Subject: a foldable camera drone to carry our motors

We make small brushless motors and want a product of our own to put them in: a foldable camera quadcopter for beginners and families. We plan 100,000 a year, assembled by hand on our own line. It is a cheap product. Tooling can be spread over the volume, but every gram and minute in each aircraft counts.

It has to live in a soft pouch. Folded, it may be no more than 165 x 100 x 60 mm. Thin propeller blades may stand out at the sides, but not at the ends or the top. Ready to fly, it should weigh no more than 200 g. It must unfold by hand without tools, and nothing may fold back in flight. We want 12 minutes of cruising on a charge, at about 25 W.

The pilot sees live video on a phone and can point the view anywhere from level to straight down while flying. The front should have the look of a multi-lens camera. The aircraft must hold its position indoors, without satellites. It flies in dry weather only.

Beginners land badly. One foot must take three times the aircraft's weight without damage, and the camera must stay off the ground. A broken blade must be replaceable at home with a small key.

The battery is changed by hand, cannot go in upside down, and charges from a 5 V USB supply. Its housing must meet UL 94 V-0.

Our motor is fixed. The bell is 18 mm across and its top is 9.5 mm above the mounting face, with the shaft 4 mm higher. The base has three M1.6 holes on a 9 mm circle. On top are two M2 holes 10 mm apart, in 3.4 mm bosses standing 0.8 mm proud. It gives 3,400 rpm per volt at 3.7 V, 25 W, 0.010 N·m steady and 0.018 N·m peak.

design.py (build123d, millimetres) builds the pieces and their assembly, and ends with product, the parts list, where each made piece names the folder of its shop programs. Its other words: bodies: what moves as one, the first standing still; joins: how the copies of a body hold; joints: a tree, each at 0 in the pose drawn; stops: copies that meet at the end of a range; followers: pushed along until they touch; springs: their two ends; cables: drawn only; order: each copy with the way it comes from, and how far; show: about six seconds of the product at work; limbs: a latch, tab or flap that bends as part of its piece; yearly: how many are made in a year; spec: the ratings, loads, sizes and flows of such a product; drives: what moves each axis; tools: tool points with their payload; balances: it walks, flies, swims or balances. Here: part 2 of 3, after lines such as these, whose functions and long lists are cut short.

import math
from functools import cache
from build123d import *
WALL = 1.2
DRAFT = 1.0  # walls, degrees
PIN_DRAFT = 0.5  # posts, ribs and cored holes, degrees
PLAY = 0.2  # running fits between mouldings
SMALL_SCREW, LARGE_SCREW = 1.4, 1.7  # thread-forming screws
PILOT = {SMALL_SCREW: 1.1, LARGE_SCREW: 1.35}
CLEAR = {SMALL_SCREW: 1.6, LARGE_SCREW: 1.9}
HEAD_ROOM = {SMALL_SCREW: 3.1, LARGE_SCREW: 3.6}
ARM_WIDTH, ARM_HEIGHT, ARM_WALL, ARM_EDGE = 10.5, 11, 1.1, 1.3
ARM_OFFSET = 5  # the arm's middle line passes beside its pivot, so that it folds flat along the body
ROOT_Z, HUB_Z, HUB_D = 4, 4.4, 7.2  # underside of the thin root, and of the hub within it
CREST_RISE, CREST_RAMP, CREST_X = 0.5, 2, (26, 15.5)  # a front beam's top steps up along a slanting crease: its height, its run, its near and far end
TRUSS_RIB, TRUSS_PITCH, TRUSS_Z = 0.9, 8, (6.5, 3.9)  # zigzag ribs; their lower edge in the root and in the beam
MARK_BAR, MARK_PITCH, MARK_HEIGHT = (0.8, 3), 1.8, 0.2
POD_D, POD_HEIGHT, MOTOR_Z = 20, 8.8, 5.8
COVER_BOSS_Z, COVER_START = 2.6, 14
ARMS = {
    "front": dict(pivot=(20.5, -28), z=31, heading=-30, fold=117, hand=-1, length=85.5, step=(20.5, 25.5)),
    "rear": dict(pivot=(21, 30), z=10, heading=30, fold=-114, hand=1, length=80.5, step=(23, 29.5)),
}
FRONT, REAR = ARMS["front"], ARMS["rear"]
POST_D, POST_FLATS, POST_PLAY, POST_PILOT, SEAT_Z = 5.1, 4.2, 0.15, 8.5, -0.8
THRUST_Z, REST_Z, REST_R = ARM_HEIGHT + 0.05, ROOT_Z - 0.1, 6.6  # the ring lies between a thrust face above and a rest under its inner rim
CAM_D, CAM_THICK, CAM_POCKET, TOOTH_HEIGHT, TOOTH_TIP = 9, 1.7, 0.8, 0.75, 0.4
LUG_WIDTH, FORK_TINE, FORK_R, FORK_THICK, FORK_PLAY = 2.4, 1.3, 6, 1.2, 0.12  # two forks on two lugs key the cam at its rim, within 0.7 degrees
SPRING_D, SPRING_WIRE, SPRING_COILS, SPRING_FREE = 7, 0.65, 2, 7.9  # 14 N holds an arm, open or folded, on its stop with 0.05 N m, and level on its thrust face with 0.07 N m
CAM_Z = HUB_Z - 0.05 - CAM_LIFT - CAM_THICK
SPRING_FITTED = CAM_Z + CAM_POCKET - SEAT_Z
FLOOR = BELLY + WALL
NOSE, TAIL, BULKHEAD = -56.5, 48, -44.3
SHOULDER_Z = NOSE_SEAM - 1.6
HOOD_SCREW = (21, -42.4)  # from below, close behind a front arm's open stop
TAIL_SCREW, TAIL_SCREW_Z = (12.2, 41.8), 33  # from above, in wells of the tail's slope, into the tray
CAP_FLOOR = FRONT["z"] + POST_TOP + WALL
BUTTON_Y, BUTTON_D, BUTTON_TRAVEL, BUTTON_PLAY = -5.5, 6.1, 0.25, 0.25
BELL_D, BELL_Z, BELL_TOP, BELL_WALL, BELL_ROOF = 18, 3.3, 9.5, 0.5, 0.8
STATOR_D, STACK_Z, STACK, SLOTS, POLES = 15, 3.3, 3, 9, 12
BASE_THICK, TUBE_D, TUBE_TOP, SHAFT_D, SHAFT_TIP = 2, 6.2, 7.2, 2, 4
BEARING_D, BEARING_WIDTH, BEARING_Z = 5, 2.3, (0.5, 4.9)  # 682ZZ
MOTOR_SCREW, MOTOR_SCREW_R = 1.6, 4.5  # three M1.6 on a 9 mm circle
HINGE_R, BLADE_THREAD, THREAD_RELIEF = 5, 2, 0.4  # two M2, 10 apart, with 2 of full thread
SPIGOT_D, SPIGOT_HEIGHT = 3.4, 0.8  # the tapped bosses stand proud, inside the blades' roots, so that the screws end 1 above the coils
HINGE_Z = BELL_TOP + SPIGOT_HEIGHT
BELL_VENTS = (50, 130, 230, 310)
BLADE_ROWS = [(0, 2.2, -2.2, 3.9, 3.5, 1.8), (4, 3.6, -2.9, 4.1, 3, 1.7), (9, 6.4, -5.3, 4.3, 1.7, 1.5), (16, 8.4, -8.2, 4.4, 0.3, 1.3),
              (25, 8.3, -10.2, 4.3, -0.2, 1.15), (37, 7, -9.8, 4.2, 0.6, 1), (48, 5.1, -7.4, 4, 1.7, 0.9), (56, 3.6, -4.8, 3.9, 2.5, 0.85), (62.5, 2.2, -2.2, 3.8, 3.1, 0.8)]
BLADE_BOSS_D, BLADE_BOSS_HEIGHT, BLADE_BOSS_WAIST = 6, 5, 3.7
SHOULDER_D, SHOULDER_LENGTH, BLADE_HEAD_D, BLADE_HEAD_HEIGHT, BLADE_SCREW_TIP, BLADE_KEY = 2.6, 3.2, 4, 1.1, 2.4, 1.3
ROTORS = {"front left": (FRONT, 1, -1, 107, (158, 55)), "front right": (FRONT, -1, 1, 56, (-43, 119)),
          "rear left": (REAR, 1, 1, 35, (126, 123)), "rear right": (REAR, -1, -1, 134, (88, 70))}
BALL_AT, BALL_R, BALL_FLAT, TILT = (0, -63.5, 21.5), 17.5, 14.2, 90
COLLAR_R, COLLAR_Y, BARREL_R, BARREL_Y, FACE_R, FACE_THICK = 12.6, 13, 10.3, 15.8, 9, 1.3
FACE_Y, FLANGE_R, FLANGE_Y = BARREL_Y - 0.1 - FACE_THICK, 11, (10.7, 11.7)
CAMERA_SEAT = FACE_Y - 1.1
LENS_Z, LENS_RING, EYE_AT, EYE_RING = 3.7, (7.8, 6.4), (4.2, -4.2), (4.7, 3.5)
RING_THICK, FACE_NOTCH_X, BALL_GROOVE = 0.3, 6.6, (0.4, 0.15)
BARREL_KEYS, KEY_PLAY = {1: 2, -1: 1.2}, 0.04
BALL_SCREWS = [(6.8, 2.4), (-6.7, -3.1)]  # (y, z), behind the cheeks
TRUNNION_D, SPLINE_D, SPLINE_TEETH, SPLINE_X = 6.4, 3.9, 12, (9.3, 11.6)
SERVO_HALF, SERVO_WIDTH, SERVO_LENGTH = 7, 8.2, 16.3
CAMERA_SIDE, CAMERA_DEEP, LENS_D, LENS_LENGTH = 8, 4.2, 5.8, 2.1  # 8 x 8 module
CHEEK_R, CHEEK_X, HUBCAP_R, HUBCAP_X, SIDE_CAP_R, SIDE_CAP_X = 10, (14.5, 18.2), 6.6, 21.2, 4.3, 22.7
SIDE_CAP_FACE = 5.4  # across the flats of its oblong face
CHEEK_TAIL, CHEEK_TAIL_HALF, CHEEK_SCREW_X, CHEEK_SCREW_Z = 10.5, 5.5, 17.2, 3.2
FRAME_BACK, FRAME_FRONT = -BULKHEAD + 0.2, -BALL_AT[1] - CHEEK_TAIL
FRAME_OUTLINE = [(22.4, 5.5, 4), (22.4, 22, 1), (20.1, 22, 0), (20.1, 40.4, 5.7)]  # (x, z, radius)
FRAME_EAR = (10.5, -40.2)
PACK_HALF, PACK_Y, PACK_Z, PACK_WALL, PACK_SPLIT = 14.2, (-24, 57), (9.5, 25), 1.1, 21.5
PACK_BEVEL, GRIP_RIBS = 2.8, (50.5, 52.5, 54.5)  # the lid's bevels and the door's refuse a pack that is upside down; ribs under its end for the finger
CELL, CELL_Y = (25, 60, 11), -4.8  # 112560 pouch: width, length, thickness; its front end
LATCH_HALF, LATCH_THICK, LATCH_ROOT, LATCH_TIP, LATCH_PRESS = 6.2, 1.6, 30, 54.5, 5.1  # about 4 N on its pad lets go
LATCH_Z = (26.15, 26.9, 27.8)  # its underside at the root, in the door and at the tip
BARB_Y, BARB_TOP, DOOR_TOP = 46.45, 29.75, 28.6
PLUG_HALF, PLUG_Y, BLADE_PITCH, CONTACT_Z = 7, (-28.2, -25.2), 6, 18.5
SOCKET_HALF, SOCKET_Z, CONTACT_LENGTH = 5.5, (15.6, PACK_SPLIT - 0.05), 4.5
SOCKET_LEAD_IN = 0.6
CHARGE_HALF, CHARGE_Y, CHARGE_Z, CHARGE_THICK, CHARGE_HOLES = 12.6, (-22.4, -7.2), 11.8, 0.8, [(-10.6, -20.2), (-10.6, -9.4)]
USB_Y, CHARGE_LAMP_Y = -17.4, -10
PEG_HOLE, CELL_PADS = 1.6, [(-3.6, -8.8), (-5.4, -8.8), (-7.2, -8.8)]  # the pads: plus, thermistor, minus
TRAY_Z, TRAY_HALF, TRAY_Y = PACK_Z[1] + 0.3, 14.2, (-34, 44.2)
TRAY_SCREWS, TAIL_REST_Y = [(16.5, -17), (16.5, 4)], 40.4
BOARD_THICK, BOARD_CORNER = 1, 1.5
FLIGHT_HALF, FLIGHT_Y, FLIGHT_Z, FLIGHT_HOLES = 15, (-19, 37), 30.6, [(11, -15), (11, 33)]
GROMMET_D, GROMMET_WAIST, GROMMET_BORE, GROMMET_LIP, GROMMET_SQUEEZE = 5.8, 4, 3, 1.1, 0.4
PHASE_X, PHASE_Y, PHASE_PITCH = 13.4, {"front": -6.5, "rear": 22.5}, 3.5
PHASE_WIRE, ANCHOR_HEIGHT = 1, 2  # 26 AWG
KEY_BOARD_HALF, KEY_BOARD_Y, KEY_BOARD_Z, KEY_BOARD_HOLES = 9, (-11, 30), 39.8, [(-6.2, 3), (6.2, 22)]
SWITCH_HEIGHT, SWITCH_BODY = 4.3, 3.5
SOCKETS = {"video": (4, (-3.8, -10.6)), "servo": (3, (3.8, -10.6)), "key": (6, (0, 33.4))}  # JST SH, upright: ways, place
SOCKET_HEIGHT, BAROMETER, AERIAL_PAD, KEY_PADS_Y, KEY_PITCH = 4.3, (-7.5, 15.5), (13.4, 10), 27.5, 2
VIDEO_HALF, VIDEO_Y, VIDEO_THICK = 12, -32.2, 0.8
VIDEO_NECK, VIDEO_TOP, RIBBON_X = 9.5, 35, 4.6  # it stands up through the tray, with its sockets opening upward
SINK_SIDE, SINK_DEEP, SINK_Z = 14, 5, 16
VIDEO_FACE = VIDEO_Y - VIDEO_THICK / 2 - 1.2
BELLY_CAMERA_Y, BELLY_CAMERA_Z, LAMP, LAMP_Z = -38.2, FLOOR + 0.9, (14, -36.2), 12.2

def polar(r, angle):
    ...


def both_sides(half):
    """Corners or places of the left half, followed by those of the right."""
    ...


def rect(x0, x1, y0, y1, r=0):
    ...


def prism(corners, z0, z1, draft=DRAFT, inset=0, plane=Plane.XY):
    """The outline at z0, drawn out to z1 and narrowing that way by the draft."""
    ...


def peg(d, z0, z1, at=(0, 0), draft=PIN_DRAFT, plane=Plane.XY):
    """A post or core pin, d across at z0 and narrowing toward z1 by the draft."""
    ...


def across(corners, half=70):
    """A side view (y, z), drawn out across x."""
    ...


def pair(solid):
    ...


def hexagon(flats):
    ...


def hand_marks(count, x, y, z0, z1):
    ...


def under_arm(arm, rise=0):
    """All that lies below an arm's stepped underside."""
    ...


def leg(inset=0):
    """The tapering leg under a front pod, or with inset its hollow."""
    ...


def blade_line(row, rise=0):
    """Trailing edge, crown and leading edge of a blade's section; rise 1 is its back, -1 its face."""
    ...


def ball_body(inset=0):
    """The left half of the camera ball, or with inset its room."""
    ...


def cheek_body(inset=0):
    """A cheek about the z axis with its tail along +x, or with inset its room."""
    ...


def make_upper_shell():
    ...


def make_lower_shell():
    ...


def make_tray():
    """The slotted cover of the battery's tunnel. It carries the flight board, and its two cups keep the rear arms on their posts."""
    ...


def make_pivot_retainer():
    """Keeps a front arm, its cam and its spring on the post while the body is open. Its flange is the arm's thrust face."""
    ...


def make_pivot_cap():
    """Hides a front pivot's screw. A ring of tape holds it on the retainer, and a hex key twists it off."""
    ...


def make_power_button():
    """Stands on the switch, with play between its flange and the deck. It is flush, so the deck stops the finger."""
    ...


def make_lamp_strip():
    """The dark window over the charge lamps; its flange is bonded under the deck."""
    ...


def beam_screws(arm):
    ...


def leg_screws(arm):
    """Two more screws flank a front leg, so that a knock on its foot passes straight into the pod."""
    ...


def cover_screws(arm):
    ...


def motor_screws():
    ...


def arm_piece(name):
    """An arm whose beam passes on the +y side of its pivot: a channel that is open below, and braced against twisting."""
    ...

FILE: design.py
def handed_arm(name, clockwise):
    """A clockwise rotor's arm is the mirror image."""
    top = ARM_HEIGHT + CREST_RISE * (name == "front")
    with BuildPart() as arm:
        add(arm_piece(name))
        add(hand_marks(1 + clockwise, ARMS[name]["length"] - POD_D, ARM_OFFSET, top - 0.2, top + MARK_HEIGHT))
        if clockwise:
            mirror(about=Plane.XZ, mode=Mode.REPLACE)
    return arm.part


def make_front_right_arm():
    return handed_arm("front", False)


def make_front_left_arm():
    return handed_arm("front", True)


def make_rear_left_arm():
    return handed_arm("rear", False)


def make_rear_right_arm():
    return handed_arm("rear", True)


def arm_cover(arm):
    """Closes an arm's channel and pod from below; the same left and right."""
    half, disc = ARM_WIDTH / 2 - ARM_WALL - PLAY, POD_D / 2 - WALL - 0.15
    with BuildPart() as cover:
        with BuildSketch():
            with Locations(((COVER_START + arm["length"]) / 2, 0)):
                RectangleRounded(arm["length"] - COVER_START, 2 * half, 1)
            with Locations((arm["length"], 0)):
                Circle(disc)
            with Locations(*[(arm["length"] - 5, y) for y in (-4, 4)]):
                SlotOverall(3.6, 1.4, mode=Mode.SUBTRACT)  # air for the motor
        extrude(amount=ROOT_Z + ARM_WALL + 1)
        add(under_arm(arm, ARM_WALL), mode=Mode.INTERSECT)
        add(under_arm(arm), mode=Mode.SUBTRACT)
        if arm is FRONT:
            shank = leg()
            add(shank.fillet(1, shank.edges().group_by(Axis.Z)[0]))
            add(leg(1), mode=Mode.SUBTRACT)
        add([peg(5.1, 0.5, COVER_BOSS_Z, at, DRAFT) for at in beam_screws(arm)])
        for at in leg_screws(arm):
            add(peg(5.1, 0.5, COVER_BOSS_Z, at, DRAFT) & peg(2 * disc, 0, 4, (arm["length"], 0), 0))
        for at in cover_screws(arm):
            add([peg(HEAD_ROOM[SMALL_SCREW], 0, COVER_BOSS_Z - WALL, at, DRAFT), peg(CLEAR[SMALL_SCREW], 0, 4, at, 0)], mode=Mode.SUBTRACT)
    return cover.part


def make_front_cover():
    return arm_cover(FRONT)


def make_rear_cover():
    return arm_cover(REAR)


def tooth(x0, x1, z, more=0):
    """The detent's 90 degree ridge along x, standing on z."""
    foot, tip = TOOTH_TIP / 2 + TOOTH_HEIGHT, TOOTH_TIP / 2 - more
    return prism([(-foot, z), (foot, z), (tip, z + TOOTH_HEIGHT + more), (-tip, z + TOOTH_HEIGHT + more)], x0, x1, 0, plane=Plane.YZ)


def make_detent_cam():
    """Slides on the post, its forks astride two lugs of the shell. Its teeth click into the grooves under the arm's hub, and the spring sits in its pocket."""
    with BuildPart() as cam:
        with BuildSketch():
            Circle(FORK_R)
            Rectangle(LUG_WIDTH + FORK_PLAY + 2 * FORK_TINE, 2 * FORK_R + 1, mode=Mode.INTERSECT)
            Rectangle(LUG_WIDTH + FORK_PLAY, 2 * FORK_R + 1, mode=Mode.SUBTRACT)
            Circle(CAM_D / 2)
        extrude(amount=FORK_THICK)
        add([peg(CAM_D, 0, CAM_THICK, draft=0), *pair(tooth(POST_D / 2 + 0.2, HUB_D / 2, CAM_THICK))])
        add([peg(POST_D + PLAY, 0, CAM_THICK, draft=0), peg(SPRING_D + PLAY, 0, CAM_POCKET, draft=0)], mode=Mode.SUBTRACT)
    return cam.part


def make_detent_spring():
    with BuildPart() as spring:
        with BuildSketch():
            Circle(SPRING_D / 2)
            Circle(SPRING_D / 2 - SPRING_WIRE, mode=Mode.SUBTRACT)
        extrude(amount=SPRING_FITTED)
    return spring.part


# ---------------------------------------------------------------- motor, bought as a unit


def make_motor_base():
    with BuildPart() as base:
        with BuildSketch():
            Circle(MOTOR_SCREW_R + 2)
            with PolarLocations(MOTOR_SCREW_R + 2.4, 3, 60):
                Circle(3.4, mode=Mode.SUBTRACT)
            with Locations(*motor_screws()):
                Circle(MOTOR_SCREW / 2, mode=Mode.SUBTRACT)
        extrude(amount=BASE_THICK)
        add(peg(TUBE_D, 0, TUBE_TOP, draft=0))
        add(peg(BEARING_D - 0.8, 0, TUBE_TOP, draft=0), mode=Mode.SUBTRACT)
        add([peg(BEARING_D, 0, BEARING_Z[0] + BEARING_WIDTH, draft=0), peg(BEARING_D, BEARING_Z[1], TUBE_TOP, draft=0)], mode=Mode.SUBTRACT)
    return base.part


def make_motor_stator():
    with BuildPart() as stator:
        with BuildSketch(Plane.XY.offset(STACK_Z)):
            Circle(STATOR_D / 2)
            Circle(STATOR_D / 2 - 0.6, mode=Mode.SUBTRACT)
            with PolarLocations(STATOR_D / 2, SLOTS, 180 / SLOTS):
                Rectangle(2, 1, mode=Mode.SUBTRACT)
            Circle(TUBE_D / 2 + 0.9)
            with PolarLocations(5.4, SLOTS):
                Rectangle(3.6, 1.2)
            Circle(TUBE_D / 2, mode=Mode.SUBTRACT)
        extrude(amount=STACK)
        with Locations((0, 0, STACK_Z + STACK / 2)), PolarLocations(5.35, SLOTS):
            Box(2.4, 2.7, STACK + 1.2)  # the coils
    return stator.part


def make_motor_bell():
    with BuildPart() as bell:
        add(peg(BELL_D, BELL_Z, BELL_TOP, draft=0))
        fillet(bell.edges().group_by(Axis.Z)[-1], 0.5)
        add(peg(BELL_D - 2 * BELL_WALL, BELL_Z, BELL_TOP - BELL_ROOF, draft=0), mode=Mode.SUBTRACT)
        add(pair(peg(SPIGOT_D, HINGE_Z - BLADE_SCREW_TIP, HINGE_Z, (HINGE_R, 0), 0)))
        add([peg(3, TUBE_TOP, BELL_TOP, draft=0), peg(SHAFT_D - 0.02, -0.5, BELL_TOP + SHAFT_TIP, draft=0)])
        fillet(bell.edges().group_by(Axis.Z)[-1], 0.4)
        add(peg(3, 0.05, 0.45, draft=0).cut(peg(1.5, 0, 1, draft=0)), mode=Mode.SUBTRACT)  # the clip's groove
        with BuildSketch(Plane.XY.offset(HINGE_Z)):
            with Locations((HINGE_R, 0), (-HINGE_R, 0)):
                Circle(BLADE_THREAD / 2)
            with Locations(*[Location(polar(6, a), a) for a in BELL_VENTS]):
                RectangleRounded(3.2, 1.4, 0.4)
        extrude(amount=-BLADE_SCREW_TIP, mode=Mode.SUBTRACT)
        add(pair(peg(BLADE_THREAD + 0.1, HINGE_Z, HINGE_Z - THREAD_RELIEF, (HINGE_R, 0), 0)), mode=Mode.SUBTRACT)
    return bell.part


def make_motor_magnets():
    with BuildPart() as magnets:
        with BuildSketch(Plane.XY.offset(STACK_Z)):
            Circle(BELL_D / 2 - BELL_WALL)
            Circle(STATOR_D / 2 + 0.2, mode=Mode.SUBTRACT)
            with PolarLocations(STATOR_D / 2, POLES):
                Rectangle(1.6, 0.6, mode=Mode.SUBTRACT)
        extrude(amount=STACK + 0.4)
    return magnets.part


def ring(outer, inner, height):
    with BuildPart() as piece:
        with BuildSketch():
            Circle(outer / 2)
            Circle(inner / 2, mode=Mode.SUBTRACT)
        extrude(amount=height)
    return piece.part


def make_motor_bearing():
    return ring(BEARING_D, SHAFT_D + 0.04, BEARING_WIDTH)


def make_motor_clip():
    with BuildPart() as clip:
        add(ring(3.4, 1.5, 0.4))
        with Locations((1.5, 0, 0)):
            Box(2, 1.1, 2, mode=Mode.SUBTRACT)
    return clip.part


# ---------------------------------------------------------------- rotor


@cache
def plain_blade():
    with BuildPart() as blade:
        sections = []
        for row in BLADE_ROWS:
            back, face = blade_line(row, 1), blade_line(row, -1)
            sections.append(Face(Wire([Edge.make_three_point_arc(*back), Edge.make_line(back[2], face[2]), Edge.make_three_point_arc(*face[::-1]), Edge.make_line(face[0], back[0])])))
        loft(sections)
        crown = peg(BLADE_BOSS_D, BLADE_BOSS_WAIST, BLADE_BOSS_HEIGHT + 0.05, draft=DRAFT)
        add([crown.fillet(0.3, crown.edges().group_by(Axis.Z)[-1]), peg(BLADE_BOSS_D, BLADE_BOSS_WAIST, 0.05, draft=2)])
        add([peg(SHOULDER_D + 0.15, 0, 6, draft=0), peg(SPIGOT_D + PLAY, 0, SPIGOT_HEIGHT + 0.1, draft=DRAFT),
             peg(BLADE_HEAD_D + 0.2, SPIGOT_HEIGHT + SHOULDER_LENGTH - 0.07, 6, draft=-DRAFT)], mode=Mode.SUBTRACT)
    return blade.part


def handed_blade(clockwise):
    """A clockwise blade is the mirror image. The marks stand on its back, near the root."""
    trail, crown, lead = blade_line(BLADE_ROWS[2], 1)
    back = Plane(crown, x_dir=(1, 0, 0), z_dir=Vector(1, 0, 0).cross(lead - trail))
    with BuildPart() as blade:
        add(plain_blade())
        add([back * mark for mark in hand_marks(1 + clockwise, 0, 0, -0.7, MARK_HEIGHT)])
        if clockwise:
            mirror(about=Plane.XZ, mode=Mode.REPLACE)
    return blade.part


def make_ccw_blade():
    return handed_blade(False)


def make_cw_blade():
    return handed_blade(True)


def make_blade_screw():
    """Its shoulder bottoms on the bell, so the blade stays free to swing."""
    top = SHOULDER_LENGTH + BLADE_HEAD_HEIGHT
    with BuildPart() as screw:
        add([peg(BLADE_THREAD, -BLADE_SCREW_TIP, 0, draft=0), peg(SHOULDER_D, 0, SHOULDER_LENGTH, draft=0), peg(BLADE_HEAD_D, SHOULDER_LENGTH, top, draft=0)])
        chamfer(screw.edges().group_by(Axis.Z)[-1], 0.2)
        chamfer(screw.edges().group_by(Axis.Z)[0], 0.2)
        add(prism(hexagon(BLADE_KEY), top, top - 1, 0), mode=Mode.SUBTRACT)
    return screw.part


# ---------------------------------------------------------------- camera


def ball_notches():
    """Open at the seam: the lens barrel's bore, the small slot on top, and the leads' slot behind and below."""
    slot = [(8, 2), (24, 6), (24, -24), (-6, -24), (-2, -8)]
    return [peg(2 * BARREL_R + PLAY, 10, 30, draft=0, plane=Plane.XZ), prism(rect(-6, -2.6, 14, 24), -1, 0.6, plane=Plane.YZ), prism(slot, -1, 2.6, plane=Plane.YZ)]


def ball_half(takes_heads):
    """Half of the ball on +x. The screws pass through one half and bite in the other."""
    side, end, inner = SERVO_WIDTH / 2 + 0.1, SERVO_LENGTH - SERVO_WIDTH / 2 + 0.1, ball_body(WALL / 2)
    with BuildPart() as half:
        add(ball_body())
        add(peg(2 * COLLAR_R, COLLAR_Y - 2.5, COLLAR_Y - 0.05, draft=3, plane=Plane.XZ) & prism(rect(0, 20, -20, 20), -20, 20, 0))
        add(ball_body(WALL), mode=Mode.SUBTRACT)
        add(ball_notches(), mode=Mode.SUBTRACT)
        width, deep = BALL_GROOVE
        add(peg(2 * BALL_R + 2, -width / 2, width / 2, draft=0, plane=Plane.XZ).cut(peg(2 * (BALL_R - deep), -1, 1, draft=0, plane=Plane.XZ)) & prism(rect(-1, BALL_FLAT - 1, -1, 1), 0, 20, 0),
            mode=Mode.SUBTRACT)  # the fine line over the top

        # the servo's cradle, the barrel's backing rib and its key, and the trunnion's bush
        key = BARREL_KEYS[1 if takes_heads else -1] / 2
        ribs = [(rect(side, side + 1, 6, 10), 1), (rect(-side - 1, -side, 6, 10), 1), (rect(-2, 2, -side - 1, -side), 1), (rect(-1.5, 1.5, end, end + 1), 1),
                (rect(-side - 0.4, side + 0.4, 7.5, 8.5), SERVO_HALF + 0.05), (rect(-FLANGE_Y[0] + 0.1, -FLANGE_Y[0] + 1.25, -1.5, 1.5), 8.5),
                (rect(-FLANGE_Y[1] - 0.8, -FLANGE_Y[0] + 0.5, -key, key), BARREL_R + 0.1)]
        add([prism(corners, x, BALL_FLAT, -PIN_DRAFT, plane=Plane.YZ) & inner for corners, x in ribs])
        add(peg(TRUNNION_D + 2.4, BALL_FLAT - 3, BALL_FLAT - 0.5, draft=-DRAFT, plane=Plane.YZ))
        for at in BALL_SCREWS:
            if takes_heads:
                add(peg(4.9, 0, BALL_FLAT, at, -PIN_DRAFT, Plane.YZ) & inner)
                add([peg(HEAD_ROOM[SMALL_SCREW] - 0.1, 2.2, BALL_FLAT + 1, at, -PIN_DRAFT, Plane.YZ), peg(CLEAR[SMALL_SCREW], -1, 3, at, 0, Plane.YZ),
                     peg(3.15, -0.1, 0.8, at, DRAFT, Plane.YZ)], mode=Mode.SUBTRACT)
            else:
                add(peg(3, -0.8, BALL_FLAT - 0.5, at, -PIN_DRAFT, Plane.YZ))
                add(peg(PILOT[SMALL_SCREW], -1, 7, at, 0, Plane.YZ), mode=Mode.SUBTRACT)
        add([peg(TRUNNION_D + PLAY, BALL_FLAT - 4, BALL_FLAT + 1, draft=0, plane=Plane.YZ), peg(TRUNNION_D + 1, BALL_FLAT + 0.1, BALL_FLAT - 0.4, draft=45, plane=Plane.YZ)], mode=Mode.SUBTRACT)
    return half.part


def make_left_ball_half():
    return ball_half(True)


def make_right_ball_half():
    with BuildPart() as half:
        add(mirror(ball_half(False), Plane.YZ, mode=Mode.PRIVATE))
    return half.part


def make_lens_barrel():
    """About z, which looks forward; its flange is trapped in the ball, with a notch on each half's key."""
    half = CAMERA_SIDE / 2 + KEY_PLAY / 2
    with BuildPart() as barrel:
        add([peg(2 * BARREL_R, FLANGE_Y[1], BARREL_Y, draft=DRAFT), peg(2 * FLANGE_R, *FLANGE_Y, draft=DRAFT)])
        fillet(barrel.edges().group_by(Axis.Z)[-1], 1)
        add([peg(2 * FACE_R + 0.1, FACE_Y, BARREL_Y + 1, draft=-DRAFT), peg(2 * (BARREL_R - 1.1), FLANGE_Y[0], CAMERA_SEAT, draft=DRAFT)], mode=Mode.SUBTRACT)
        add([prism(rect(side * BARREL_R, side * (FLANGE_R + 1), -(key + KEY_PLAY) / 2, (key + KEY_PLAY) / 2), *FLANGE_Y, 0) for side, key in BARREL_KEYS.items()], mode=Mode.SUBTRACT)
        add(pair(prism(rect(half, half + 1.1, LENS_Z - 3, LENS_Z + 2.5), CAMERA_SEAT, FLANGE_Y[0] + 0.4)))  # the camera's pocket
        add(prism(rect(-2.5, 2.5, LENS_Z - half - 1.1, LENS_Z - half), CAMERA_SEAT, CAMERA_SEAT - 1.5))
        add(peg(LENS_D + PLAY, CAMERA_SEAT - 0.1, BARREL_Y, (0, LENS_Z), 0), mode=Mode.SUBTRACT)
    return barrel.part


def make_camera_face():
    """One true lens opening, two blind eyes, a blind window, and a crescent sunk at each side."""
    with BuildPart() as face:
        add(peg(2 * FACE_R, 0, FACE_THICK, draft=DRAFT))
        add(peg(LENS_D + PLAY, 0, FACE_THICK, (0, LENS_Z), -DRAFT), mode=Mode.SUBTRACT)
        for at in both_sides([EYE_AT]):
            add(peg(EYE_RING[1] - 0.2, FACE_THICK, FACE_THICK - 0.3, at, 10), mode=Mode.SUBTRACT)
            add(peg(1.6, FACE_THICK - 0.3, FACE_THICK, at, 20))
        add(prism(rect(-1.5, 1.5, -2.3, -0.8, 0.2), FACE_THICK, FACE_THICK - 0.2, 5), mode=Mode.SUBTRACT)
        add(pair(peg(4 * FACE_R, FACE_THICK, FACE_THICK - 0.25, (FACE_NOTCH_X + 2 * FACE_R, 0), 20)), mode=Mode.SUBTRACT)
    return face.part


def make_lens_ring():
    return ring(*LENS_RING, RING_THICK)


def make_eye_ring():
    return ring(*EYE_RING, RING_THICK)


def spline(more=0):
    """The servo's output: 3.9 across its teeth."""
    return [polar(SPLINE_D / 2 + more - 0.25 * (k % 2), 180 * k / SPLINE_TEETH) for k in range(2 * SPLINE_TEETH)]


def cheek_pilots():
    return [peg(PILOT[SMALL_SCREW], CHEEK_TAIL - 5.4, CHEEK_TAIL + 1, (y, CHEEK_SCREW_X), 0, Plane.YZ) for y in (-CHEEK_SCREW_Z, CHEEK_SCREW_Z)]


def make_cheek():
    """Carries a trunnion; on the left its socket holds the servo's spline still."""
    with BuildPart() as cheek:
        add(cheek_body())
        add(cheek_body(WALL), mode=Mode.SUBTRACT)
        add([prism(rect(4.2, CHEEK_TAIL - 0.5, y - 1.6, y + 1.6), CHEEK_X[0] + 0.1, HUBCAP_X - WALL, -DRAFT) for y in (-CHEEK_SCREW_Z, CHEEK_SCREW_Z)])
        pin = peg(TRUNNION_D - 0.1, SPLINE_X[0], HUBCAP_X - 0.5, draft=-PIN_DRAFT)
        add(pin.chamfer(0.3, None, pin.edges().group_by(Axis.Z)[0]))
        add([prism(spline(0.04), SPLINE_X[0] - 0.1, SPLINE_X[1], 0), peg(CLEAR[SMALL_SCREW], SPLINE_X[0], HUBCAP_X, draft=0),
             peg(HEAD_ROOM[SMALL_SCREW] + 0.2, SPLINE_X[1] + WALL, HUBCAP_X - 3, draft=-PIN_DRAFT), peg(HEAD_ROOM[SMALL_SCREW] + 0.5, HUBCAP_X - 3, HUBCAP_X + 1, draft=0)], mode=Mode.SUBTRACT)
        add(cheek_pilots(), mode=Mode.SUBTRACT)
    return cheek.part


def make_side_cap():
    """Covers the spline's screw. Its stem centres it, and a ring of tape holds it until it is prised off."""
    with BuildPart() as cap:
        add([peg(2 * SIDE_CAP_R, HUBCAP_X, SIDE_CAP_X, draft=3), peg(HEAD_ROOM[SMALL_SCREW] + 0.5 - PLAY, HUBCAP_X, HUBCAP_X - 2.6)])
        chamfer(cap.edges().group_by(Axis.Z)[-1], 0.5)
        chamfer(cap.edges().group_by(Axis.Z)[0], 0.3)
        add(pair(prism(rect(SIDE_CAP_FACE / 2, 2 * SIDE_CAP_R, -2 * SIDE_CAP_R, 2 * SIDE_CAP_R), SIDE_CAP_X, SIDE_CAP_X - 0.5, 45)), mode=Mode.SUBTRACT)
        add(peg(1.4, HUBCAP_X - 2.6, HUBCAP_X, draft=DRAFT), mode=Mode.SUBTRACT)
    return cap.part


def frame_body(inset=0):
    return prism(both_sides(FRAME_OUTLINE), FRAME_FRONT + inset, FRAME_BACK + inset, inset=inset, plane=Plane.XZ)


def cheek_screws():
    return both_sides([(CHEEK_SCREW_X, BALL_AT[2] + z) for z in (-CHEEK_SCREW_Z, CHEEK_SCREW_Z)])


def cheek_pocket(more=0):
    """Hollows the left cheek's seat from behind; the two screws' heads lie on its floor."""
    x0, x1, x2, z, half = CHEEK_SCREW_X - 1.5, CHEEK_SCREW_X + 1.5, FRAME_OUTLINE[0][0] - WALL - 0.2, BALL_AT[2], CHEEK_SCREW_Z + 1.5
    corners = [(x0, z - half, 1), (x2, z - half, 1), (x2, z - 0.8, 0.6), (x1, z - 0.8, 0.6), (x1, z + half, 1), (x0, z + half, 1)]
    return prism(corners, FRAME_FRONT - WALL + more, FRAME_BACK - 1, -PIN_DRAFT, -more, Plane.XZ)


def make_yoke_frame():
    """A shallow tub behind the ball; the cheeks are screwed to it, and its ears to the lower shell."""
    z, (x, y) = BALL_AT[2], FRAME_EAR
    with BuildPart() as frame:
        add(frame_body())
        add(frame_body(WALL), mode=Mode.SUBTRACT)
        add(pair((prism(rect(CHEEK_X[0] + 0.1, 24, z - 5.7, z + 5.7), FRAME_FRONT, FRAME_BACK, -DRAFT, plane=Plane.XZ) & frame_body(WALL / 2)).solid()))
        add(prism(rect(-5, 5, z - 6, z + 6, 2), FRAME_BACK - 1, FRAME_BACK + 2, plane=Plane.XZ), mode=Mode.SUBTRACT)  # the leads' window
        add([*pair(cheek_pocket()), *[peg(CLEAR[SMALL_SCREW], FRAME_BACK, FRAME_FRONT + 1, at, 0, Plane.XZ) for at in cheek_screws()]], mode=Mode.SUBTRACT)
        add(pair(prism(rect(x - 2.6, x + 2.6, TRAY_Z - 0.02, TRAY_Z + WALL + 0.04, 0.3), FRAME_BACK + 0.1, -y - 2.6, 0.5, plane=Plane.XZ)))
        add(pair(peg(CLEAR[LARGE_SCREW], TRAY_Z - 1, TRAY_Z + 3, FRAME_EAR, 0)), mode=Mode.SUBTRACT)
    return frame.part


def make_servo_case():
    with BuildPart() as case:
        add(prism(rect(-SERVO_WIDTH / 2, SERVO_WIDTH / 2, -SERVO_WIDTH / 2, SERVO_LENGTH - SERVO_WIDTH / 2, 0.5), -SERVO_HALF, SERVO_HALF, 0, plane=Plane.YZ))
        add(peg(7.4, SERVO_HALF, SPLINE_X[0] - 0.3, draft=0, plane=Plane.YZ))
        add(peg(SPLINE_D + 0.1, SERVO_HALF - 2, SPLINE_X[0], draft=0, plane=Plane.YZ), mode=Mode.SUBTRACT)
    return case.part


def make_servo_output():
    with BuildPart() as output:
        add([peg(SPLINE_D, SERVO_HALF - 1.95, SPLINE_X[0] - 0.1, draft=0, plane=Plane.YZ), prism(spline(), SPLINE_X[0] - 0.1, SPLINE_X[1], 0, plane=Plane.YZ)])
        add(peg(PILOT[SMALL_SCREW], SERVO_HALF, SPLINE_X[1], draft=0, plane=Plane.YZ), mode=Mode.SUBTRACT)
    return output.part


def make_camera():
    """An 8 x 8 module that looks along z, with its shoulder on z = 0."""
    with BuildPart() as camera:
        add([prism(rect(-CAMERA_SIDE / 2, CAMERA_SIDE / 2, -CAMERA_SIDE / 2, CAMERA_SIDE / 2, 0.4), 0, -CAMERA_DEEP, 0), peg(LENS_D, 0, LENS_LENGTH, draft=0)])
        add(peg(3.6, LENS_LENGTH, LENS_LENGTH - 0.3, draft=60), mode=Mode.SUBTRACT)
    return camera.part


# ---------------------------------------------------------------- battery


def pack_body(z, inset=0):
    """The case from its seam to its floor or roof at z, or with inset its room."""
    way = math.copysign(1, z - PACK_SPLIT)
    body = prism(rect(-PACK_HALF, PACK_HALF, *PACK_Y, 1.8), PACK_SPLIT - way * inset, z - way * inset, inset=inset)
    body = body.fillet(max(1 - inset, 0.3), body.faces().sort_by(Axis.Z)[-(way > 0)].edges())
    bevels = both_sides([(PACK_HALF + 2, 0), (PACK_HALF + 2, PACK_Z[1] - PACK_BEVEL - 2), (PACK_HALF - PACK_BEVEL - 3, PACK_Z[1] + 3)])
    return (body & prism(bevels, -70, 70, 0, inset, Plane.XZ)).solid() if way > 0 else body


def socket_notch():
    return prism(rect(-SOCKET_HALF - 0.05, SOCKET_HALF + 0.05, PACK_Y[0] - 3, PACK_Y[0] + 2), SOCKET_Z[0], PACK_SPLIT + 1, -DRAFT)

def charge_windows():
    """For a micro-USB B plug, and beside it for the charge lamp."""
    z = CHARGE_Z + CHARGE_THICK
    return [prism(rect(USB_Y - 4.3, USB_Y + 4.3, z - 0.5, z + 3, 0.8), PACK_HALF - 1.5, 40, -DRAFT, plane=Plane.YZ), peg(1.4, PACK_HALF - 1.5, 40, (CHARGE_LAMP_Y, z + 0.5), -DRAFT, Plane.YZ)]


def make_battery_case():
    """The charge board goes in socket first, and then down on its pegs. A wall parts it from the cell."""
    floor, wall = PACK_Z[0] + PACK_WALL, (CHARGE_Y[1] + CELL_Y) / 2
    with BuildPart() as case:
        add(pack_body(PACK_Z[0]))
        add([prism(rect(-9, 9, y - 0.6, y + 0.6, 0.5), PACK_Z[0] + 0.1, PACK_Z[0] - 0.5, 15) for y in GRIP_RIBS])
        add(pack_body(PACK_Z[0], PACK_WALL), mode=Mode.SUBTRACT)
        add([socket_notch(), *charge_windows()], mode=Mode.SUBTRACT)
        add([prism(rect(x - 0.5, x + 0.5, CHARGE_Y[0] - 0.8, wall), floor - 0.2, CHARGE_Z) for x in (CHARGE_HOLES[0][0], -2, 6)])  # the charge board's rests
        add([peg(PEG_HOLE - 0.1, floor - 0.2, CHARGE_Z + CHARGE_THICK + 0.5, at) for at in CHARGE_HOLES])
        add(prism(rect(-PACK_HALF, PACK_HALF, wall - 0.5, wall + 0.5), floor + 5.5, floor - 0.2, -PIN_DRAFT) & pack_body(PACK_Z[0], PACK_WALL / 2))
    return case.part


def latch_gap():
    """The side view (y, z) of the room between the lid's roof and the tongue. It opens toward the tail."""
    (root, door, tip), end = LATCH_Z, PACK_Y[1] + 20
    floor = [(end, PACK_Z[1] - 0.3), (LATCH_ROOT, PACK_Z[1] + 0.2)]
    return [*floor, (LATCH_ROOT, root), (TAIL, door), (LATCH_TIP, tip), (end, tip + 0.6)]


def make_battery_lid():
    """A closed lid. The latch stands outside it: the barb catches inside the tail, and the thumb presses the ribbed pad down."""
    top, under, (root, door, tip) = PACK_Z[1], PACK_Z[1] - PACK_WALL, [z + LATCH_THICK for z in LATCH_Z]
    tongue = [(LATCH_ROOT - 2.4, top - 0.2), (PACK_Y[1] - 2, top - 0.2), (PACK_Y[1] - 2, top + 0.2), (LATCH_TIP, top + 0.2), (LATCH_TIP, tip), (TAIL, door), (LATCH_ROOT - 1.6, root - 0.05)]
    with BuildPart() as lid:
        add(pack_body(top))
        add(prism(tongue, -LATCH_HALF, LATCH_HALF, 0, plane=Plane.YZ).cut(across(latch_gap())))
        add(pack_body(top, PACK_WALL), mode=Mode.SUBTRACT)
        add(prism([(BARB_Y - 4.5, door - 0.4), (BARB_Y, door - 0.4), (BARB_Y, BARB_TOP), (BARB_Y - 0.5, BARB_TOP)], 2 - LATCH_HALF, LATCH_HALF - 2, 0, plane=Plane.YZ))
        for y in GRIP_RIBS:
            z = tip - (LATCH_TIP - y + 0.7) * (tip - door) / (LATCH_TIP - TAIL)
            add(prism(rect(1 - LATCH_HALF, LATCH_HALF - 1, y - 1.3, y - 0.1, 0.5), z - 0.2, z + 0.4, 15))
        x, y = PACK_HALF - PACK_WALL - 0.08, PACK_Y[0] + PACK_WALL + 0.08
        for tab, wall in ((rect(x - 1, x, y + 3, CELL_Y - 3), rect(x - 0.1, x + 0.5, y + 3, CELL_Y - 3)), (rect(7.5, 10.5, y, y + 1), rect(7.5, 10.5, y - 0.5, y + 0.1))):  # tabs that locate it for welding
            add(pair((prism(tab, under + 0.2, PACK_SPLIT - 1.2, 0.5).fuse(prism(wall, under + 0.2, PACK_SPLIT, 0.5)) & pack_body(top, WALL / 4).fuse(pack_body(PACK_Z[0]))).solid()))
    return lid.part


def make_cell():
    (width, length, thick), floor = CELL, PACK_Z[0] + PACK_WALL
    with BuildPart() as cell:
        add(prism(rect(-width / 2, width / 2, floor, floor + thick, 2.5), -CELL_Y, -CELL_Y - length, 0, plane=Plane.XZ))
        add(prism(rect(-10, 10, CELL_Y - 2.5, CELL_Y), floor + 6, floor + 10, 0))  # its protection board, under tape
    return cell.part


def contact_blades(more=0):
    return pair(prism(rect(BLADE_PITCH / 2 - 0.3 - more, BLADE_PITCH / 2 + 0.3 + more, PLUG_Y[1], PLUG_Y[1] + CONTACT_LENGTH + 5 * more), CONTACT_Z - 1.7 - 2 * more, CONTACT_Z + 1.7 + 2 * more, 0))


def make_battery_socket():
    """Its flanges straddle the case's front wall, and a funnel leads each blade in."""
    y, (x, face) = PACK_Y[0], (BLADE_PITCH / 2, PLUG_Y[1] + 0.4)
    with BuildPart() as socket:
        add(prism(rect(-SOCKET_HALF, SOCKET_HALF, PLUG_Y[1] + 0.4, y + 5), *SOCKET_Z, 0))
        add([prism(rect(-SOCKET_HALF - 1, SOCKET_HALF + 1, *span), *SOCKET_Z, 0) for span in ((PLUG_Y[1] + 0.4, y - 0.02), (y + PACK_WALL + 0.15, y + PACK_WALL + 1))])
        add(contact_blades(0.04), mode=Mode.SUBTRACT)
        add(pair(prism(rect(x - 0.3, x + 0.3, CONTACT_Z - 1.7, CONTACT_Z + 1.7), -face - 2 * SOCKET_LEAD_IN, -face, -math.degrees(math.atan(0.55)), plane=Plane.XZ)), mode=Mode.SUBTRACT)
    return socket.part


def make_battery_plug():
    with BuildPart() as plug:
        add(prism(rect(-PLUG_HALF + 1.4, PLUG_HALF - 1.4, *PLUG_Y), CONTACT_Z - 3.5, TRAY_Z - 0.05, 0))
        add(prism(rect(-PLUG_HALF, PLUG_HALF, PLUG_Y[0] + 1, PLUG_Y[1] - 1.2), FLOOR, TRAY_Z - 0.05, 0))  # the web that stands in the shell's grooves
        add(contact_blades())
        add(pair(prism(rect(BLADE_PITCH / 2 - 0.3, BLADE_PITCH / 2 + 0.3, PLUG_Y[0] - 2, PLUG_Y[0]), CONTACT_Z - 1.5, CONTACT_Z + 1.5, 0)))  # solder tags
    return plug.part


# ---------------------------------------------------------------- boards and small bought parts


def board(half, span, thick, holes):
    """A bare board about the body's own x and y; holes are (place, diameter)."""
    with BuildPart() as plate:
        with BuildSketch():
            with Locations((0, sum(span) / 2)):
                RectangleRounded(2 * half, span[1] - span[0], BOARD_CORNER)
            for at, d in holes:
                with Locations(at):
                    Circle(d / 2, mode=Mode.SUBTRACT)
        extrude(amount=thick)
    return plate.part


def make_flight_board():
    return board(FLIGHT_HALF, FLIGHT_Y, BOARD_THICK, [(at, GROMMET_WAIST) for at in both_sides(FLIGHT_HOLES)])


def make_key_board():
    return board(KEY_BOARD_HALF, KEY_BOARD_Y, BOARD_THICK, [(at, CLEAR[SMALL_SCREW]) for at in KEY_BOARD_HOLES])


def make_charge_board():
    return board(CHARGE_HALF, CHARGE_Y, CHARGE_THICK, [(at, PEG_HOLE) for at in CHARGE_HOLES])


def make_video_module():
    """The tray holds it down by its shoulders."""
    front, back, shoulder = VIDEO_Y - VIDEO_THICK / 2, VIDEO_Y + VIDEO_THICK / 2, TRAY_Z - 0.05
    with BuildPart() as module:
        add([prism(rect(-VIDEO_HALF, VIDEO_HALF, front, back), FLOOR, shoulder, 0), prism(rect(-VIDEO_NECK, VIDEO_NECK, front, back), shoulder, VIDEO_TOP, 0)])
        add(prism(rect(-8.5, 8.5, VIDEO_FACE, front), SINK_Z - 1, SINK_Z + SINK_SIDE + 1, 0))  # shield over the radio and the encoder
        add(pair(prism(rect(RIBBON_X - 4, RIBBON_X + 4, VIDEO_FACE, front), VIDEO_TOP - 3, VIDEO_TOP, 0)))  # the ribbons' sockets
        add([prism(rect(x0, x1, back, back + 1.5), VIDEO_TOP - 3, VIDEO_TOP, 0) for x0, x1 in ((-9.3, -4.3), (6, 8.5))])  # the lead's, the aerial's
    return module.part


def make_heat_sink():
    """A stock extrusion on the video module's shield, with its fins upright."""
    with BuildPart() as sink:
        with BuildSketch():
            Rectangle(SINK_SIDE, 1, align=(Align.CENTER, Align.MAX))
            with GridLocations((SINK_SIDE - 0.7) / 5, 0, 6, 1):
                Rectangle(0.7, SINK_DEEP, align=(Align.CENTER, Align.MAX))
        extrude(amount=SINK_SIDE)
    return sink.part


def make_grommet():
    with BuildPart() as grommet:
        add([peg(GROMMET_D, -GROMMET_LIP, 0, draft=0), peg(GROMMET_WAIST, 0, BOARD_THICK, draft=0), peg(GROMMET_D, BOARD_THICK, BOARD_THICK + GROMMET_LIP, draft=0)])
        fillet(grommet.edges().group_by(Axis.Z)[0] + grommet.edges().group_by(Axis.Z)[-1], 0.5)
        add(peg(GROMMET_BORE, -2, 3, draft=0), mode=Mode.SUBTRACT)
    return grommet.part


def make_lead_socket(ways):
    """JST SH, 1 mm pitch, upright, with its keyed plug in it."""
    with BuildPart() as socket:
        add([prism(rect(-ways / 2 - 1, ways / 2 + 1, -1.45, 1.45), 0, SOCKET_HEIGHT, 0), prism(rect(-ways / 2 - 0.5, ways / 2 + 0.5, -1.1, 1.1), SOCKET_HEIGHT, SOCKET_HEIGHT + 1.2, 0)])
    return socket.part


def make_barometer_foam():
    with BuildPart() as foam:
        add(prism(rect(-2.6, 2.6, -2.6, 2.6), 0, 3, 0))
        add(prism(rect(-1.6, 1.6, -1.6, 1.6), 0, 1.3, 0), mode=Mode.SUBTRACT)
    return foam.part


def make_wire_anchor():
    """A bead of silicone over a motor's three solder joints; it takes the pull of the folding arm."""
    with BuildPart() as anchor:
        with BuildSketch():
            SlotCenterToCenter(2 * PHASE_PITCH, 2.8, rotation=90)
        extrude(amount=ANCHOR_HEIGHT)
        fillet(anchor.edges().group_by(Axis.Z)[-1], 0.7)
        with GridLocations(0, PHASE_PITCH, 1, 3):
            Hole(PHASE_WIRE / 2)
    return anchor.part


def make_switch_body():
    with BuildPart() as body:
        add(prism(rect(-3, 3, -3, 3), 0, SWITCH_BODY, 0))
        with GridLocations(7.4, 4.5, 2, 2):
            Box(1.6, 0.7, 0.3, align=(Align.CENTER, Align.CENTER, Align.MIN))
        add(peg(3.7, SWITCH_BODY - 0.8 - BUTTON_TRAVEL, SWITCH_BODY, draft=0), mode=Mode.SUBTRACT)
    return body.part


def make_switch_plunger():
    with BuildPart() as plunger:
        add(peg(3.5, SWITCH_BODY - 0.8, SWITCH_HEIGHT, draft=0))
        chamfer(plunger.edges().group_by(Axis.Z)[-1], 0.15)
    return plunger.part


def make_lamp():
    with BuildPart() as lamp:
        add([peg(3.8, 0, 1, draft=0), peg(3, 1, 5.1, draft=0)])
        fillet(lamp.edges().group_by(Axis.Z)[-1], 1.45)
        add(prism(rect(-1.5, 1.5, -0.25, 0.25), 0, -4, 0))
    return lamp.part


def make_screw(d, length, head=None, height=None, pointed=True):
    """A pan head with a cross recess; the origin is under the head."""
    head, height = head or round(1.9 * d, 1), height or round(0.82 * d, 2)
    with BuildPart() as screw:
        add([peg(head, 0, height, draft=0), peg(d, 0, -length, draft=0)])
        fillet(screw.edges().group_by(Axis.Z)[-1], 0.4 * height)
        chamfer(screw.edges().group_by(Axis.Z)[0], (0.35 if pointed else 0.12) * d)
        add([prism(rect(-x * d, x * d, -y * d, y * d), height, 0.4 * height, 0) for x, y in ((0.5, 0.12), (0.12, 0.5))], mode=Mode.SUBTRACT)
    return screw.part


# ---------------------------------------------------------------- places


def arm_place(arm, side):
    x, y = arm["pivot"]
    return Location((side * x, y, arm["z"]), (0, 0, 90 + side * (arm["heading"] - 90)))


def beam_place(arm, side):
    """On the beam's middle line, abreast of the pivot."""
    return arm_place(arm, side) * Pos(0, side * arm["hand"] * ARM_OFFSET)


def motor_place(arm, side):
    return beam_place(arm, side) * Pos(arm["length"], 0, MOTOR_Z)


def bell_place(name):
    arm, side, _, hinges, _ = ROTORS[name]
    return Location(motor_place(arm, side).position, (0, 0, hinges))


def blade_place(name, k):
    hinge = bell_place(name) * Pos(HINGE_R * (1 - 2 * k), 0, BELL_TOP)
    return Location(hinge.position, (0, 0, ROTORS[name][4][k]))


def at(place, *point):
    return [round(v, 3) for v in (place * Pos(*point)).position]


CORNERS = [(arm, side) for arm, side, *_ in ROTORS.values()]
BLADES = [(name, k) for name in ROTORS for k in (0, 1)]
BALL = Pos(BALL_AT)
LENS = BALL * Plane.XZ.location
CHEEKS = [Plane(BALL_AT, x_dir=(0, 1, 0), z_dir=(side, 0, 0)).location for side in (1, -1)]
UPSIDE_DOWN, FROM_LEFT, FROM_BEHIND = Rot(180, 0, 0), Rot(0, 90, 0), Rot(-90, 0, 0)
FLIGHT_TOP, SWITCH_AT = FLIGHT_Z + BOARD_THICK, Pos(0, BUTTON_Y, KEY_BOARD_Z + BOARD_THICK)

if __name__ == "__main__":
    base, stator, bell, magnets, bearing, clip = make_motor_base(), make_motor_stator(), make_motor_bell(), make_motor_magnets(), make_motor_bearing(), make_motor_clip()
    front_cover, rear_cover, cam, spring, pivot_cap = make_front_cover(), make_rear_cover(), make_detent_cam(), make_detent_spring(), make_pivot_cap()
    ccw_blade, cw_blade, blade_screw = make_ccw_blade(), make_cw_blade(), make_blade_screw()
    cheek, side_cap, eye_ring, camera, grommet, lamp = make_cheek(), make_side_cap(), make_eye_ring(), make_camera(), make_grommet(), make_lamp()
    anchor, retainer = make_wire_anchor(), make_pivot_retainer()
    screw_14x5, screw_14x6 = [make_screw(SMALL_SCREW, length) for length in (5, 6)]
    screw_17x6, screw_17x8 = [make_screw(LARGE_SCREW, length) for length in (6, 8)]
    motor_screw, board_screw = make_screw(MOTOR_SCREW, 3, 3.2, 1.3, False), make_screw(SMALL_SCREW, 4, 4.6, 1)
    assembly = Compound(children=[
        Pos() * make_lower_shell(),  # Lower shell-1
        Pos() * make_upper_shell(),  # Upper shell-1
        Pos() * make_tray(),  # Battery tray-1
        Pos() * make_lamp_strip(),  # Lamp strip-1
        SWITCH_AT * Pos(0, 0, SWITCH_HEIGHT) * make_power_button(),  # Power button-1
        *[Pos(*p, CAP_FLOOR) * pivot_cap for p in both_sides([FRONT["pivot"]])],  # Pivot cap
        *[Pos(*p, FRONT["z"] + THRUST_Z) * retainer for p in both_sides([FRONT["pivot"]])],  # Pivot retainer
        *[Pos(*p, CAP_FLOOR) * screw_17x8 for p in both_sides([FRONT["pivot"]])],  # Front pivot screw
        *[Pos(*p, TRAY_Z + WALL) * screw_17x8 for p in both_sides([REAR["pivot"]])],  # Rear pivot screw
        *[Pos(*p, TAIL_SCREW_Z) * screw_17x6 for p in both_sides([TAIL_SCREW])],  # Tail screw
        *[Pos(*p, SHOULDER_Z) * UPSIDE_DOWN * screw_17x8 for p in both_sides([HOOD_SCREW])],  # Hood screw
        *[Pos(*p, TRAY_Z + WALL) * screw_17x6 for p in both_sides(TRAY_SCREWS)],  # Tray screw
        arm_place(FRONT, 1) * make_front_left_arm(),  # Front left arm-1
        arm_place(FRONT, -1) * make_front_right_arm(),  # Front right arm-1
        arm_place(REAR, 1) * make_rear_left_arm(),  # Rear left arm-1
        arm_place(REAR, -1) * make_rear_right_arm(),  # Rear right arm-1
        *[beam_place(FRONT, side) * front_cover for side in (1, -1)],  # Front cover
        *[beam_place(REAR, side) * rear_cover for side in (1, -1)],  # Rear cover
        *[beam_place(*c) * Pos(*p, COVER_BOSS_Z - WALL) * UPSIDE_DOWN * screw_14x6 for c in CORNERS for p in cover_screws(c[0])],  # Cover screw
        *[Pos(at(arm_place(*c), 0, 0, CAM_Z)) * cam for c in CORNERS],  # Detent cam
        *[Pos(at(arm_place(*c), 0, 0, SEAT_Z)) * spring for c in CORNERS],  # Detent spring
        *[motor_place(*c) * base for c in CORNERS],  # Motor base
        *[motor_place(*c) * stator for c in CORNERS],  # Motor stator
        *[motor_place(*c) * Pos(0, 0, z) * bearing for c in CORNERS for z in BEARING_Z],  # Motor bearing
        *[bell_place(name) * bell for name in ROTORS],  # Motor bell
        *[bell_place(name) * magnets for name in ROTORS],  # Motor magnets
        *[bell_place(name) * Pos(0, 0, 0.05) * clip for name in ROTORS],  # Motor clip
        *[motor_place(*c) * Pos(*p, -WALL) * UPSIDE_DOWN * motor_screw for c in CORNERS for p in motor_screws()],  # Motor screw
        *[blade_place(name, k) * ccw_blade for name, k in BLADES if ROTORS[name][2] > 0],  # CCW blade
        *[blade_place(name, k) * cw_blade for name, k in BLADES if ROTORS[name][2] < 0],  # CW blade
        *[blade_place(name, k) * Pos(0, 0, SPIGOT_HEIGHT) * blade_screw for name, k in BLADES],  # Blade screw
        Pos() * make_yoke_frame(),  # Yoke frame-1
        *[Pos(*p, TRAY_Z + WALL) * screw_17x6 for p in both_sides([FRAME_EAR])],  # Yoke screw
        *[place * cheek for place in CHEEKS],  # Cheek
        *[place * side_cap for place in CHEEKS],  # Side cap
        *[Pos(x, WALL - FRAME_FRONT, z) * FROM_BEHIND * screw_14x6 for x, z in cheek_screws()],  # Cheek screw
        BALL * make_left_ball_half(),  # Left ball half-1
        BALL * make_right_ball_half(),  # Right ball half-1
        *[BALL * Pos(2.2, *p) * FROM_LEFT * screw_14x6 for p in BALL_SCREWS],  # Ball screw
        LENS * make_lens_barrel(),  # Lens barrel-1
        LENS * Pos(0, 0, FACE_Y) * make_camera_face(),  # Camera face-1
        LENS * Pos(0, LENS_Z, FACE_Y + FACE_THICK) * make_lens_ring(),  # Lens ring-1
        *[LENS * Pos(*p, FACE_Y + FACE_THICK) * eye_ring for p in both_sides([EYE_AT])],  # Eye ring
        LENS * Pos(0, LENS_Z, CAMERA_SEAT) * camera,  # Front camera-1
        BALL * make_servo_case(),  # Servo case-1
        BALL * make_servo_output(),  # Servo output-1
        BALL * Pos(SPLINE_X[1] + WALL, 0, 0) * FROM_LEFT * screw_14x5,  # Spline screw-1
        Pos(0, BELLY_CAMERA_Y, BELLY_CAMERA_Z) * UPSIDE_DOWN * camera,  # Belly camera-1
        *[Pos(*p, LAMP_Z + 1) * UPSIDE_DOWN * lamp for p in both_sides([LAMP])],  # Belly lamp
        Pos() * make_video_module(),  # Video module-1
        Pos(0, VIDEO_FACE, SINK_Z) * make_heat_sink(),  # Heat sink-1
        Pos(0, 0, FLIGHT_Z) * make_flight_board(),  # Flight board-1
        *[Pos(*p, FLIGHT_Z) * grommet for p in both_sides(FLIGHT_HOLES)],  # Grommet
        *[Pos(*p, FLIGHT_TOP + GROMMET_LIP - GROMMET_SQUEEZE) * board_screw for p in both_sides(FLIGHT_HOLES)],  # Board screw
        Pos(*SOCKETS["video"][1], FLIGHT_TOP) * make_lead_socket(SOCKETS["video"][0]),  # Video socket-1
        Pos(*SOCKETS["servo"][1], FLIGHT_TOP) * make_lead_socket(SOCKETS["servo"][0]),  # Servo socket-1
        Pos(*SOCKETS["key"][1], FLIGHT_TOP) * make_lead_socket(SOCKETS["key"][0]),  # Key socket-1
        Pos(*BAROMETER, FLIGHT_TOP) * make_barometer_foam(),  # Barometer foam-1
        *[Pos(side * PHASE_X, y, FLIGHT_TOP) * anchor for y in PHASE_Y.values() for side in (1, -1)],  # Wire anchor
        Pos(0, 0, KEY_BOARD_Z) * make_key_board(),  # Key board-1
        *[Pos(*p, KEY_BOARD_Z) * UPSIDE_DOWN * screw_14x5 for p in KEY_BOARD_HOLES],  # Key board screw
        SWITCH_AT * make_switch_body(),  # Switch body-1
        SWITCH_AT * make_switch_plunger(),  # Switch plunger-1
        Pos() * make_battery_plug(),  # Battery plug-1
        Pos() * make_battery_case(),  # Battery case-1
        Pos() * make_battery_lid(),  # Battery lid-1
        Pos() * make_cell(),  # Cell-1
        Pos(0, 0, CHARGE_Z) * make_charge_board(),  # Charge board-1
        Pos() * make_battery_socket(),  # Battery socket-1
    ])


# ---------------------------------------------------------------- product

GREY, BLACK = "#c9ced4 plastic", "#1c1d1f plastic"
MOTOR = "brushless outrunner motor 1503, 3400 KV, 3.7 V, 25 W, shaft 2"
SERVO = "hobby servo 2 g, coreless, plastic gears 250:1, 3.7 V, 0.03 N m"
SWITCH = "tactile switch 6 x 6 x 4.3, surface mount, 1.6 N"
CORE = 0.5  # 32 AWG
UP, DOWN, LEFT, RIGHT, AHEAD, ASTERN = [0, 0, 1], [0, 0, -1], [1, 0, 0], [-1, 0, 0], [0, -1, 0], [0, 1, 0]


def made(name, material, finish):
    return {name: {"folder": name.lower().replace(" ", "_"), "material": material, "finish": finish}}


def bought(name, what, material, finish, grams, **more):
    return {name: {"bought": what, "material": material, "finish": finish, "grams": grams, **more}}


def copies(name, first, last=None):
    return [f"{name}-{n}" for n in range(first, (last or first) + 1)]


def blade_copy(name, k):
    same = [b for b in BLADES if ROTORS[b[0]][2] == ROTORS[name][2]]
    return f"{'CCW' if ROTORS[name][2] > 0 else 'CW'} blade-{same.index((name, k)) + 1}"


def tapped(d, pitch, places, z0, z1):
    return [{"male": False, "d": d, "pitch": pitch, "from": [*p, z0], "to": [*p, z1]} for p in places]


def put(names, way=None, travel=25):
    return {"put": [names] if isinstance(names, str) else names, **({"from": way, "travel": travel} if way else {})}


def lead(d, finish, *stops):
    """A cable through (body, point) stops; each takes its direction from its neighbours."""
    points = [Vector(*p) for _, p in stops]
    legs = [(b - a).normalized() for a, b in zip(points, points[1:])]
    ways = [(a + b).normalized() for a, b in zip(legs[:1] + legs, legs + legs[-1:])]
    return {"d": d, "finish": finish, "through": [[body, [round(v, 2) for v in p], [round(v, 3) for v in w]] for (body, _), p, w in zip(stops, points, ways)]}


def on(body, *points):
    return [(body, p) for p in points]


def cores(colours, *stops):
    """Thin wires side by side across x."""
    return [lead(CORE, f"{colour} pvc", *[(body, (x + (k - (len(colours) - 1) / 2) * (CORE + 0.05), y, z)) for body, (x, y, z) in stops]) for k, colour in enumerate(colours)]


def phase_wire(name, k):
    """From the stator through the pod's floor, under the zigzag rib, round the hub, over the bridge, and in a slack loop to its solder hole."""
    arm, side = ROTORS[name][:2]
    length, hand, end, apart = arm["length"], side * arm["hand"], name.split()[0], (k - 1) * (PHASE_WIRE + 0.05)
    flat, lane, z, (a, b) = ARM_OFFSET + apart, ARM_OFFSET + (-2.3, 2.25, 3.3)[k], 7.4 + apart, arm["step"]
    low, high = [edge - PHASE_WIRE / 2 - 0.2 for edge in TRUSS_Z[::-1]]
    way = [(length - 7.1, flat, MOTOR_Z + 2.65), (length - 7.2, flat, MOTOR_Z - 0.4), (length - 9.6, (flat + lane) / 2, low - 0.2), (length - 13.5, lane, low), (length - 18, lane, low)]
    way += [(b + 8, lane, low), (b + 3.5, lane, low), (b + 1.8, lane, low + 0.1), (a + 0.3, lane, high - 0.1), (a - 1.5, lane, high), (13, 6.3 + apart, high), (7, 5.6 + apart / 2, (high + z) / 2)]
    way += [(*polar(r, angle), z) for r, angle in ((4.9, 70), (4.2, 110), (4.2, 145))]
    x, y = PHASE_X, PHASE_Y[end] + (k - 1) * PHASE_PITCH
    if arm is FRONT:
        way += [(*polar(4.25, 178), z), (*polar(5.6, 205), z)]
        z += arm["z"]
        loop = [(15.2, -20.6, z), (11.8, -21.2, z + 0.2 + 0.1 * k), (8.8, -22, z + 1.7 + 0.5 * k), (7.6, -19.6, z + 4.5 + 0.4 * k), (9.2, -15.8 + 0.6 * k, z + 5.4 + 0.3 * k), (x - 0.8, y - 1.8, 40.4 + k)]
    else:
        way += [(*polar(4.25, 172 - 4 * (k - 1)), z + 0.6), (*polar(4.25, 198 - 15 * (k - 1)), 10.2)]
        loop = [(17.4 - 0.5 * apart, 24.6 + 0.5 * apart, 23 + 0.7 * apart), (16.7, 20, 22.5 + apart), (16.7, 13 + apart, 22.5 + apart), (16.7, 9.4 + apart, 28), (16.3, 11.6 + apart, 35.5 - apart), (x + 1.2, y - 3.3, 38.8 - apart / 3)]
    stops = on(f"{name} arm", *[at(arm_place(arm, side), u, hand * v, w) for u, v, w in way])
    loop += [(x, y - 0.3, FLIGHT_TOP + ANCHOR_HEIGHT + 2.2), (x, y, FLIGHT_TOP + ANCHOR_HEIGHT), (x, y, FLIGHT_TOP)]
    return lead(PHASE_WIRE, ("red pvc", "black pvc", "white pvc")[k], *stops, *on("body", *[(side * u, v, w) for u, v, w in loop]))


def ball_point(x, y, z):
    return at(BALL, x, y, z)


def ribbon_loop(side):
    """Up in front of the heat sink and over, with slack to plug it in from above."""
    return [(side * RIBBON_X, y, z) for y, z in ((-41, 32), (-40, 38.5), (-36.6, 41), (RIBBON_Y - 0.3, 38.5), (RIBBON_Y, VIDEO_TOP))]


def stowed(name):
    """The rotor turned and its blades laid side by side, back along the arm and a little aside, clear of the body."""
    arm, side, _, hinges, blades = ROTORS[name]
    beside = 90 if math.sin(math.radians(blades[0] - hinges)) > 0 else -90
    heading = 90 + side * (arm["heading"] + 180 + (-13 if arm is FRONT else -26) - 90)
    moves = {f"{name} blade {k + 1}": swung_out(name, k) + beside * (1 - 2 * k) for k in (0, 1)}
    return {f"{name} rotor": ROTORS[name][2] * (heading - hinges - beside) % 360, **moves}


def swung_out(name, k):
    """How far a blade turns from where it stands until it points straight out."""
    return (ROTORS[name][3] + 180 * k - ROTORS[name][4][k] + 180) % 360 - 180


pieces = {
    **made("Lower shell", "ABS", GREY), **made("Upper shell", "ABS", GREY), **made("Battery tray", "ABS", BLACK),
    **made("Lamp strip", "PC", "#101012 plastic"), **made("Power button", "ABS", GREY), **made("Pivot cap", "ABS", GREY), **made("Pivot retainer", "ABS", GREY),
    **made("Front left arm", "ABS", GREY), **made("Front right arm", "ABS", GREY), **made("Rear left arm", "ABS", GREY), **made("Rear right arm", "ABS", GREY),
    **made("Front cover", "ABS", GREY), **made("Rear cover", "ABS", GREY),
    **made("Detent cam", "acetal (POM)", "#b9bdc2 plastic"), **made("Detent spring", "spring steel", "steel"),
    **made("CCW blade", "PA6", "#303234 plastic"), **made("CW blade", "PA6", "#303234 plastic"),
    "Blade screw": {"folder": "blade_screw", "material": "cold-heading steel C10C", "finish": "nickel",  # its thread has a nylon locking patch
                    "threads": [{"male": True, "d": BLADE_THREAD, "pitch": 0.4, "from": [0, 0, 0], "to": [0, 0, -BLADE_SCREW_TIP]}]},
    **made("Yoke frame", "ABS", BLACK), **made("Cheek", "ABS", BLACK), **made("Side cap", "ABS", BLACK),
    **made("Left ball half", "ABS", BLACK), **made("Right ball half", "ABS", BLACK), **made("Lens barrel", "ABS", BLACK), **made("Camera face", "acrylic", "#121315 plastic"),
    **made("Lens ring", "aluminium 5052-H32", "aluminium"), **made("Eye ring", "aluminium 5052-H32", "aluminium"),
    **made("Battery case", "PC-ABS V0", GREY), **made("Battery lid", "PC-ABS V0", GREY),
    **made("Flight board", "FR4", "green"), **made("Key board", "FR4", "green"), **made("Charge board", "FR4", "green"),
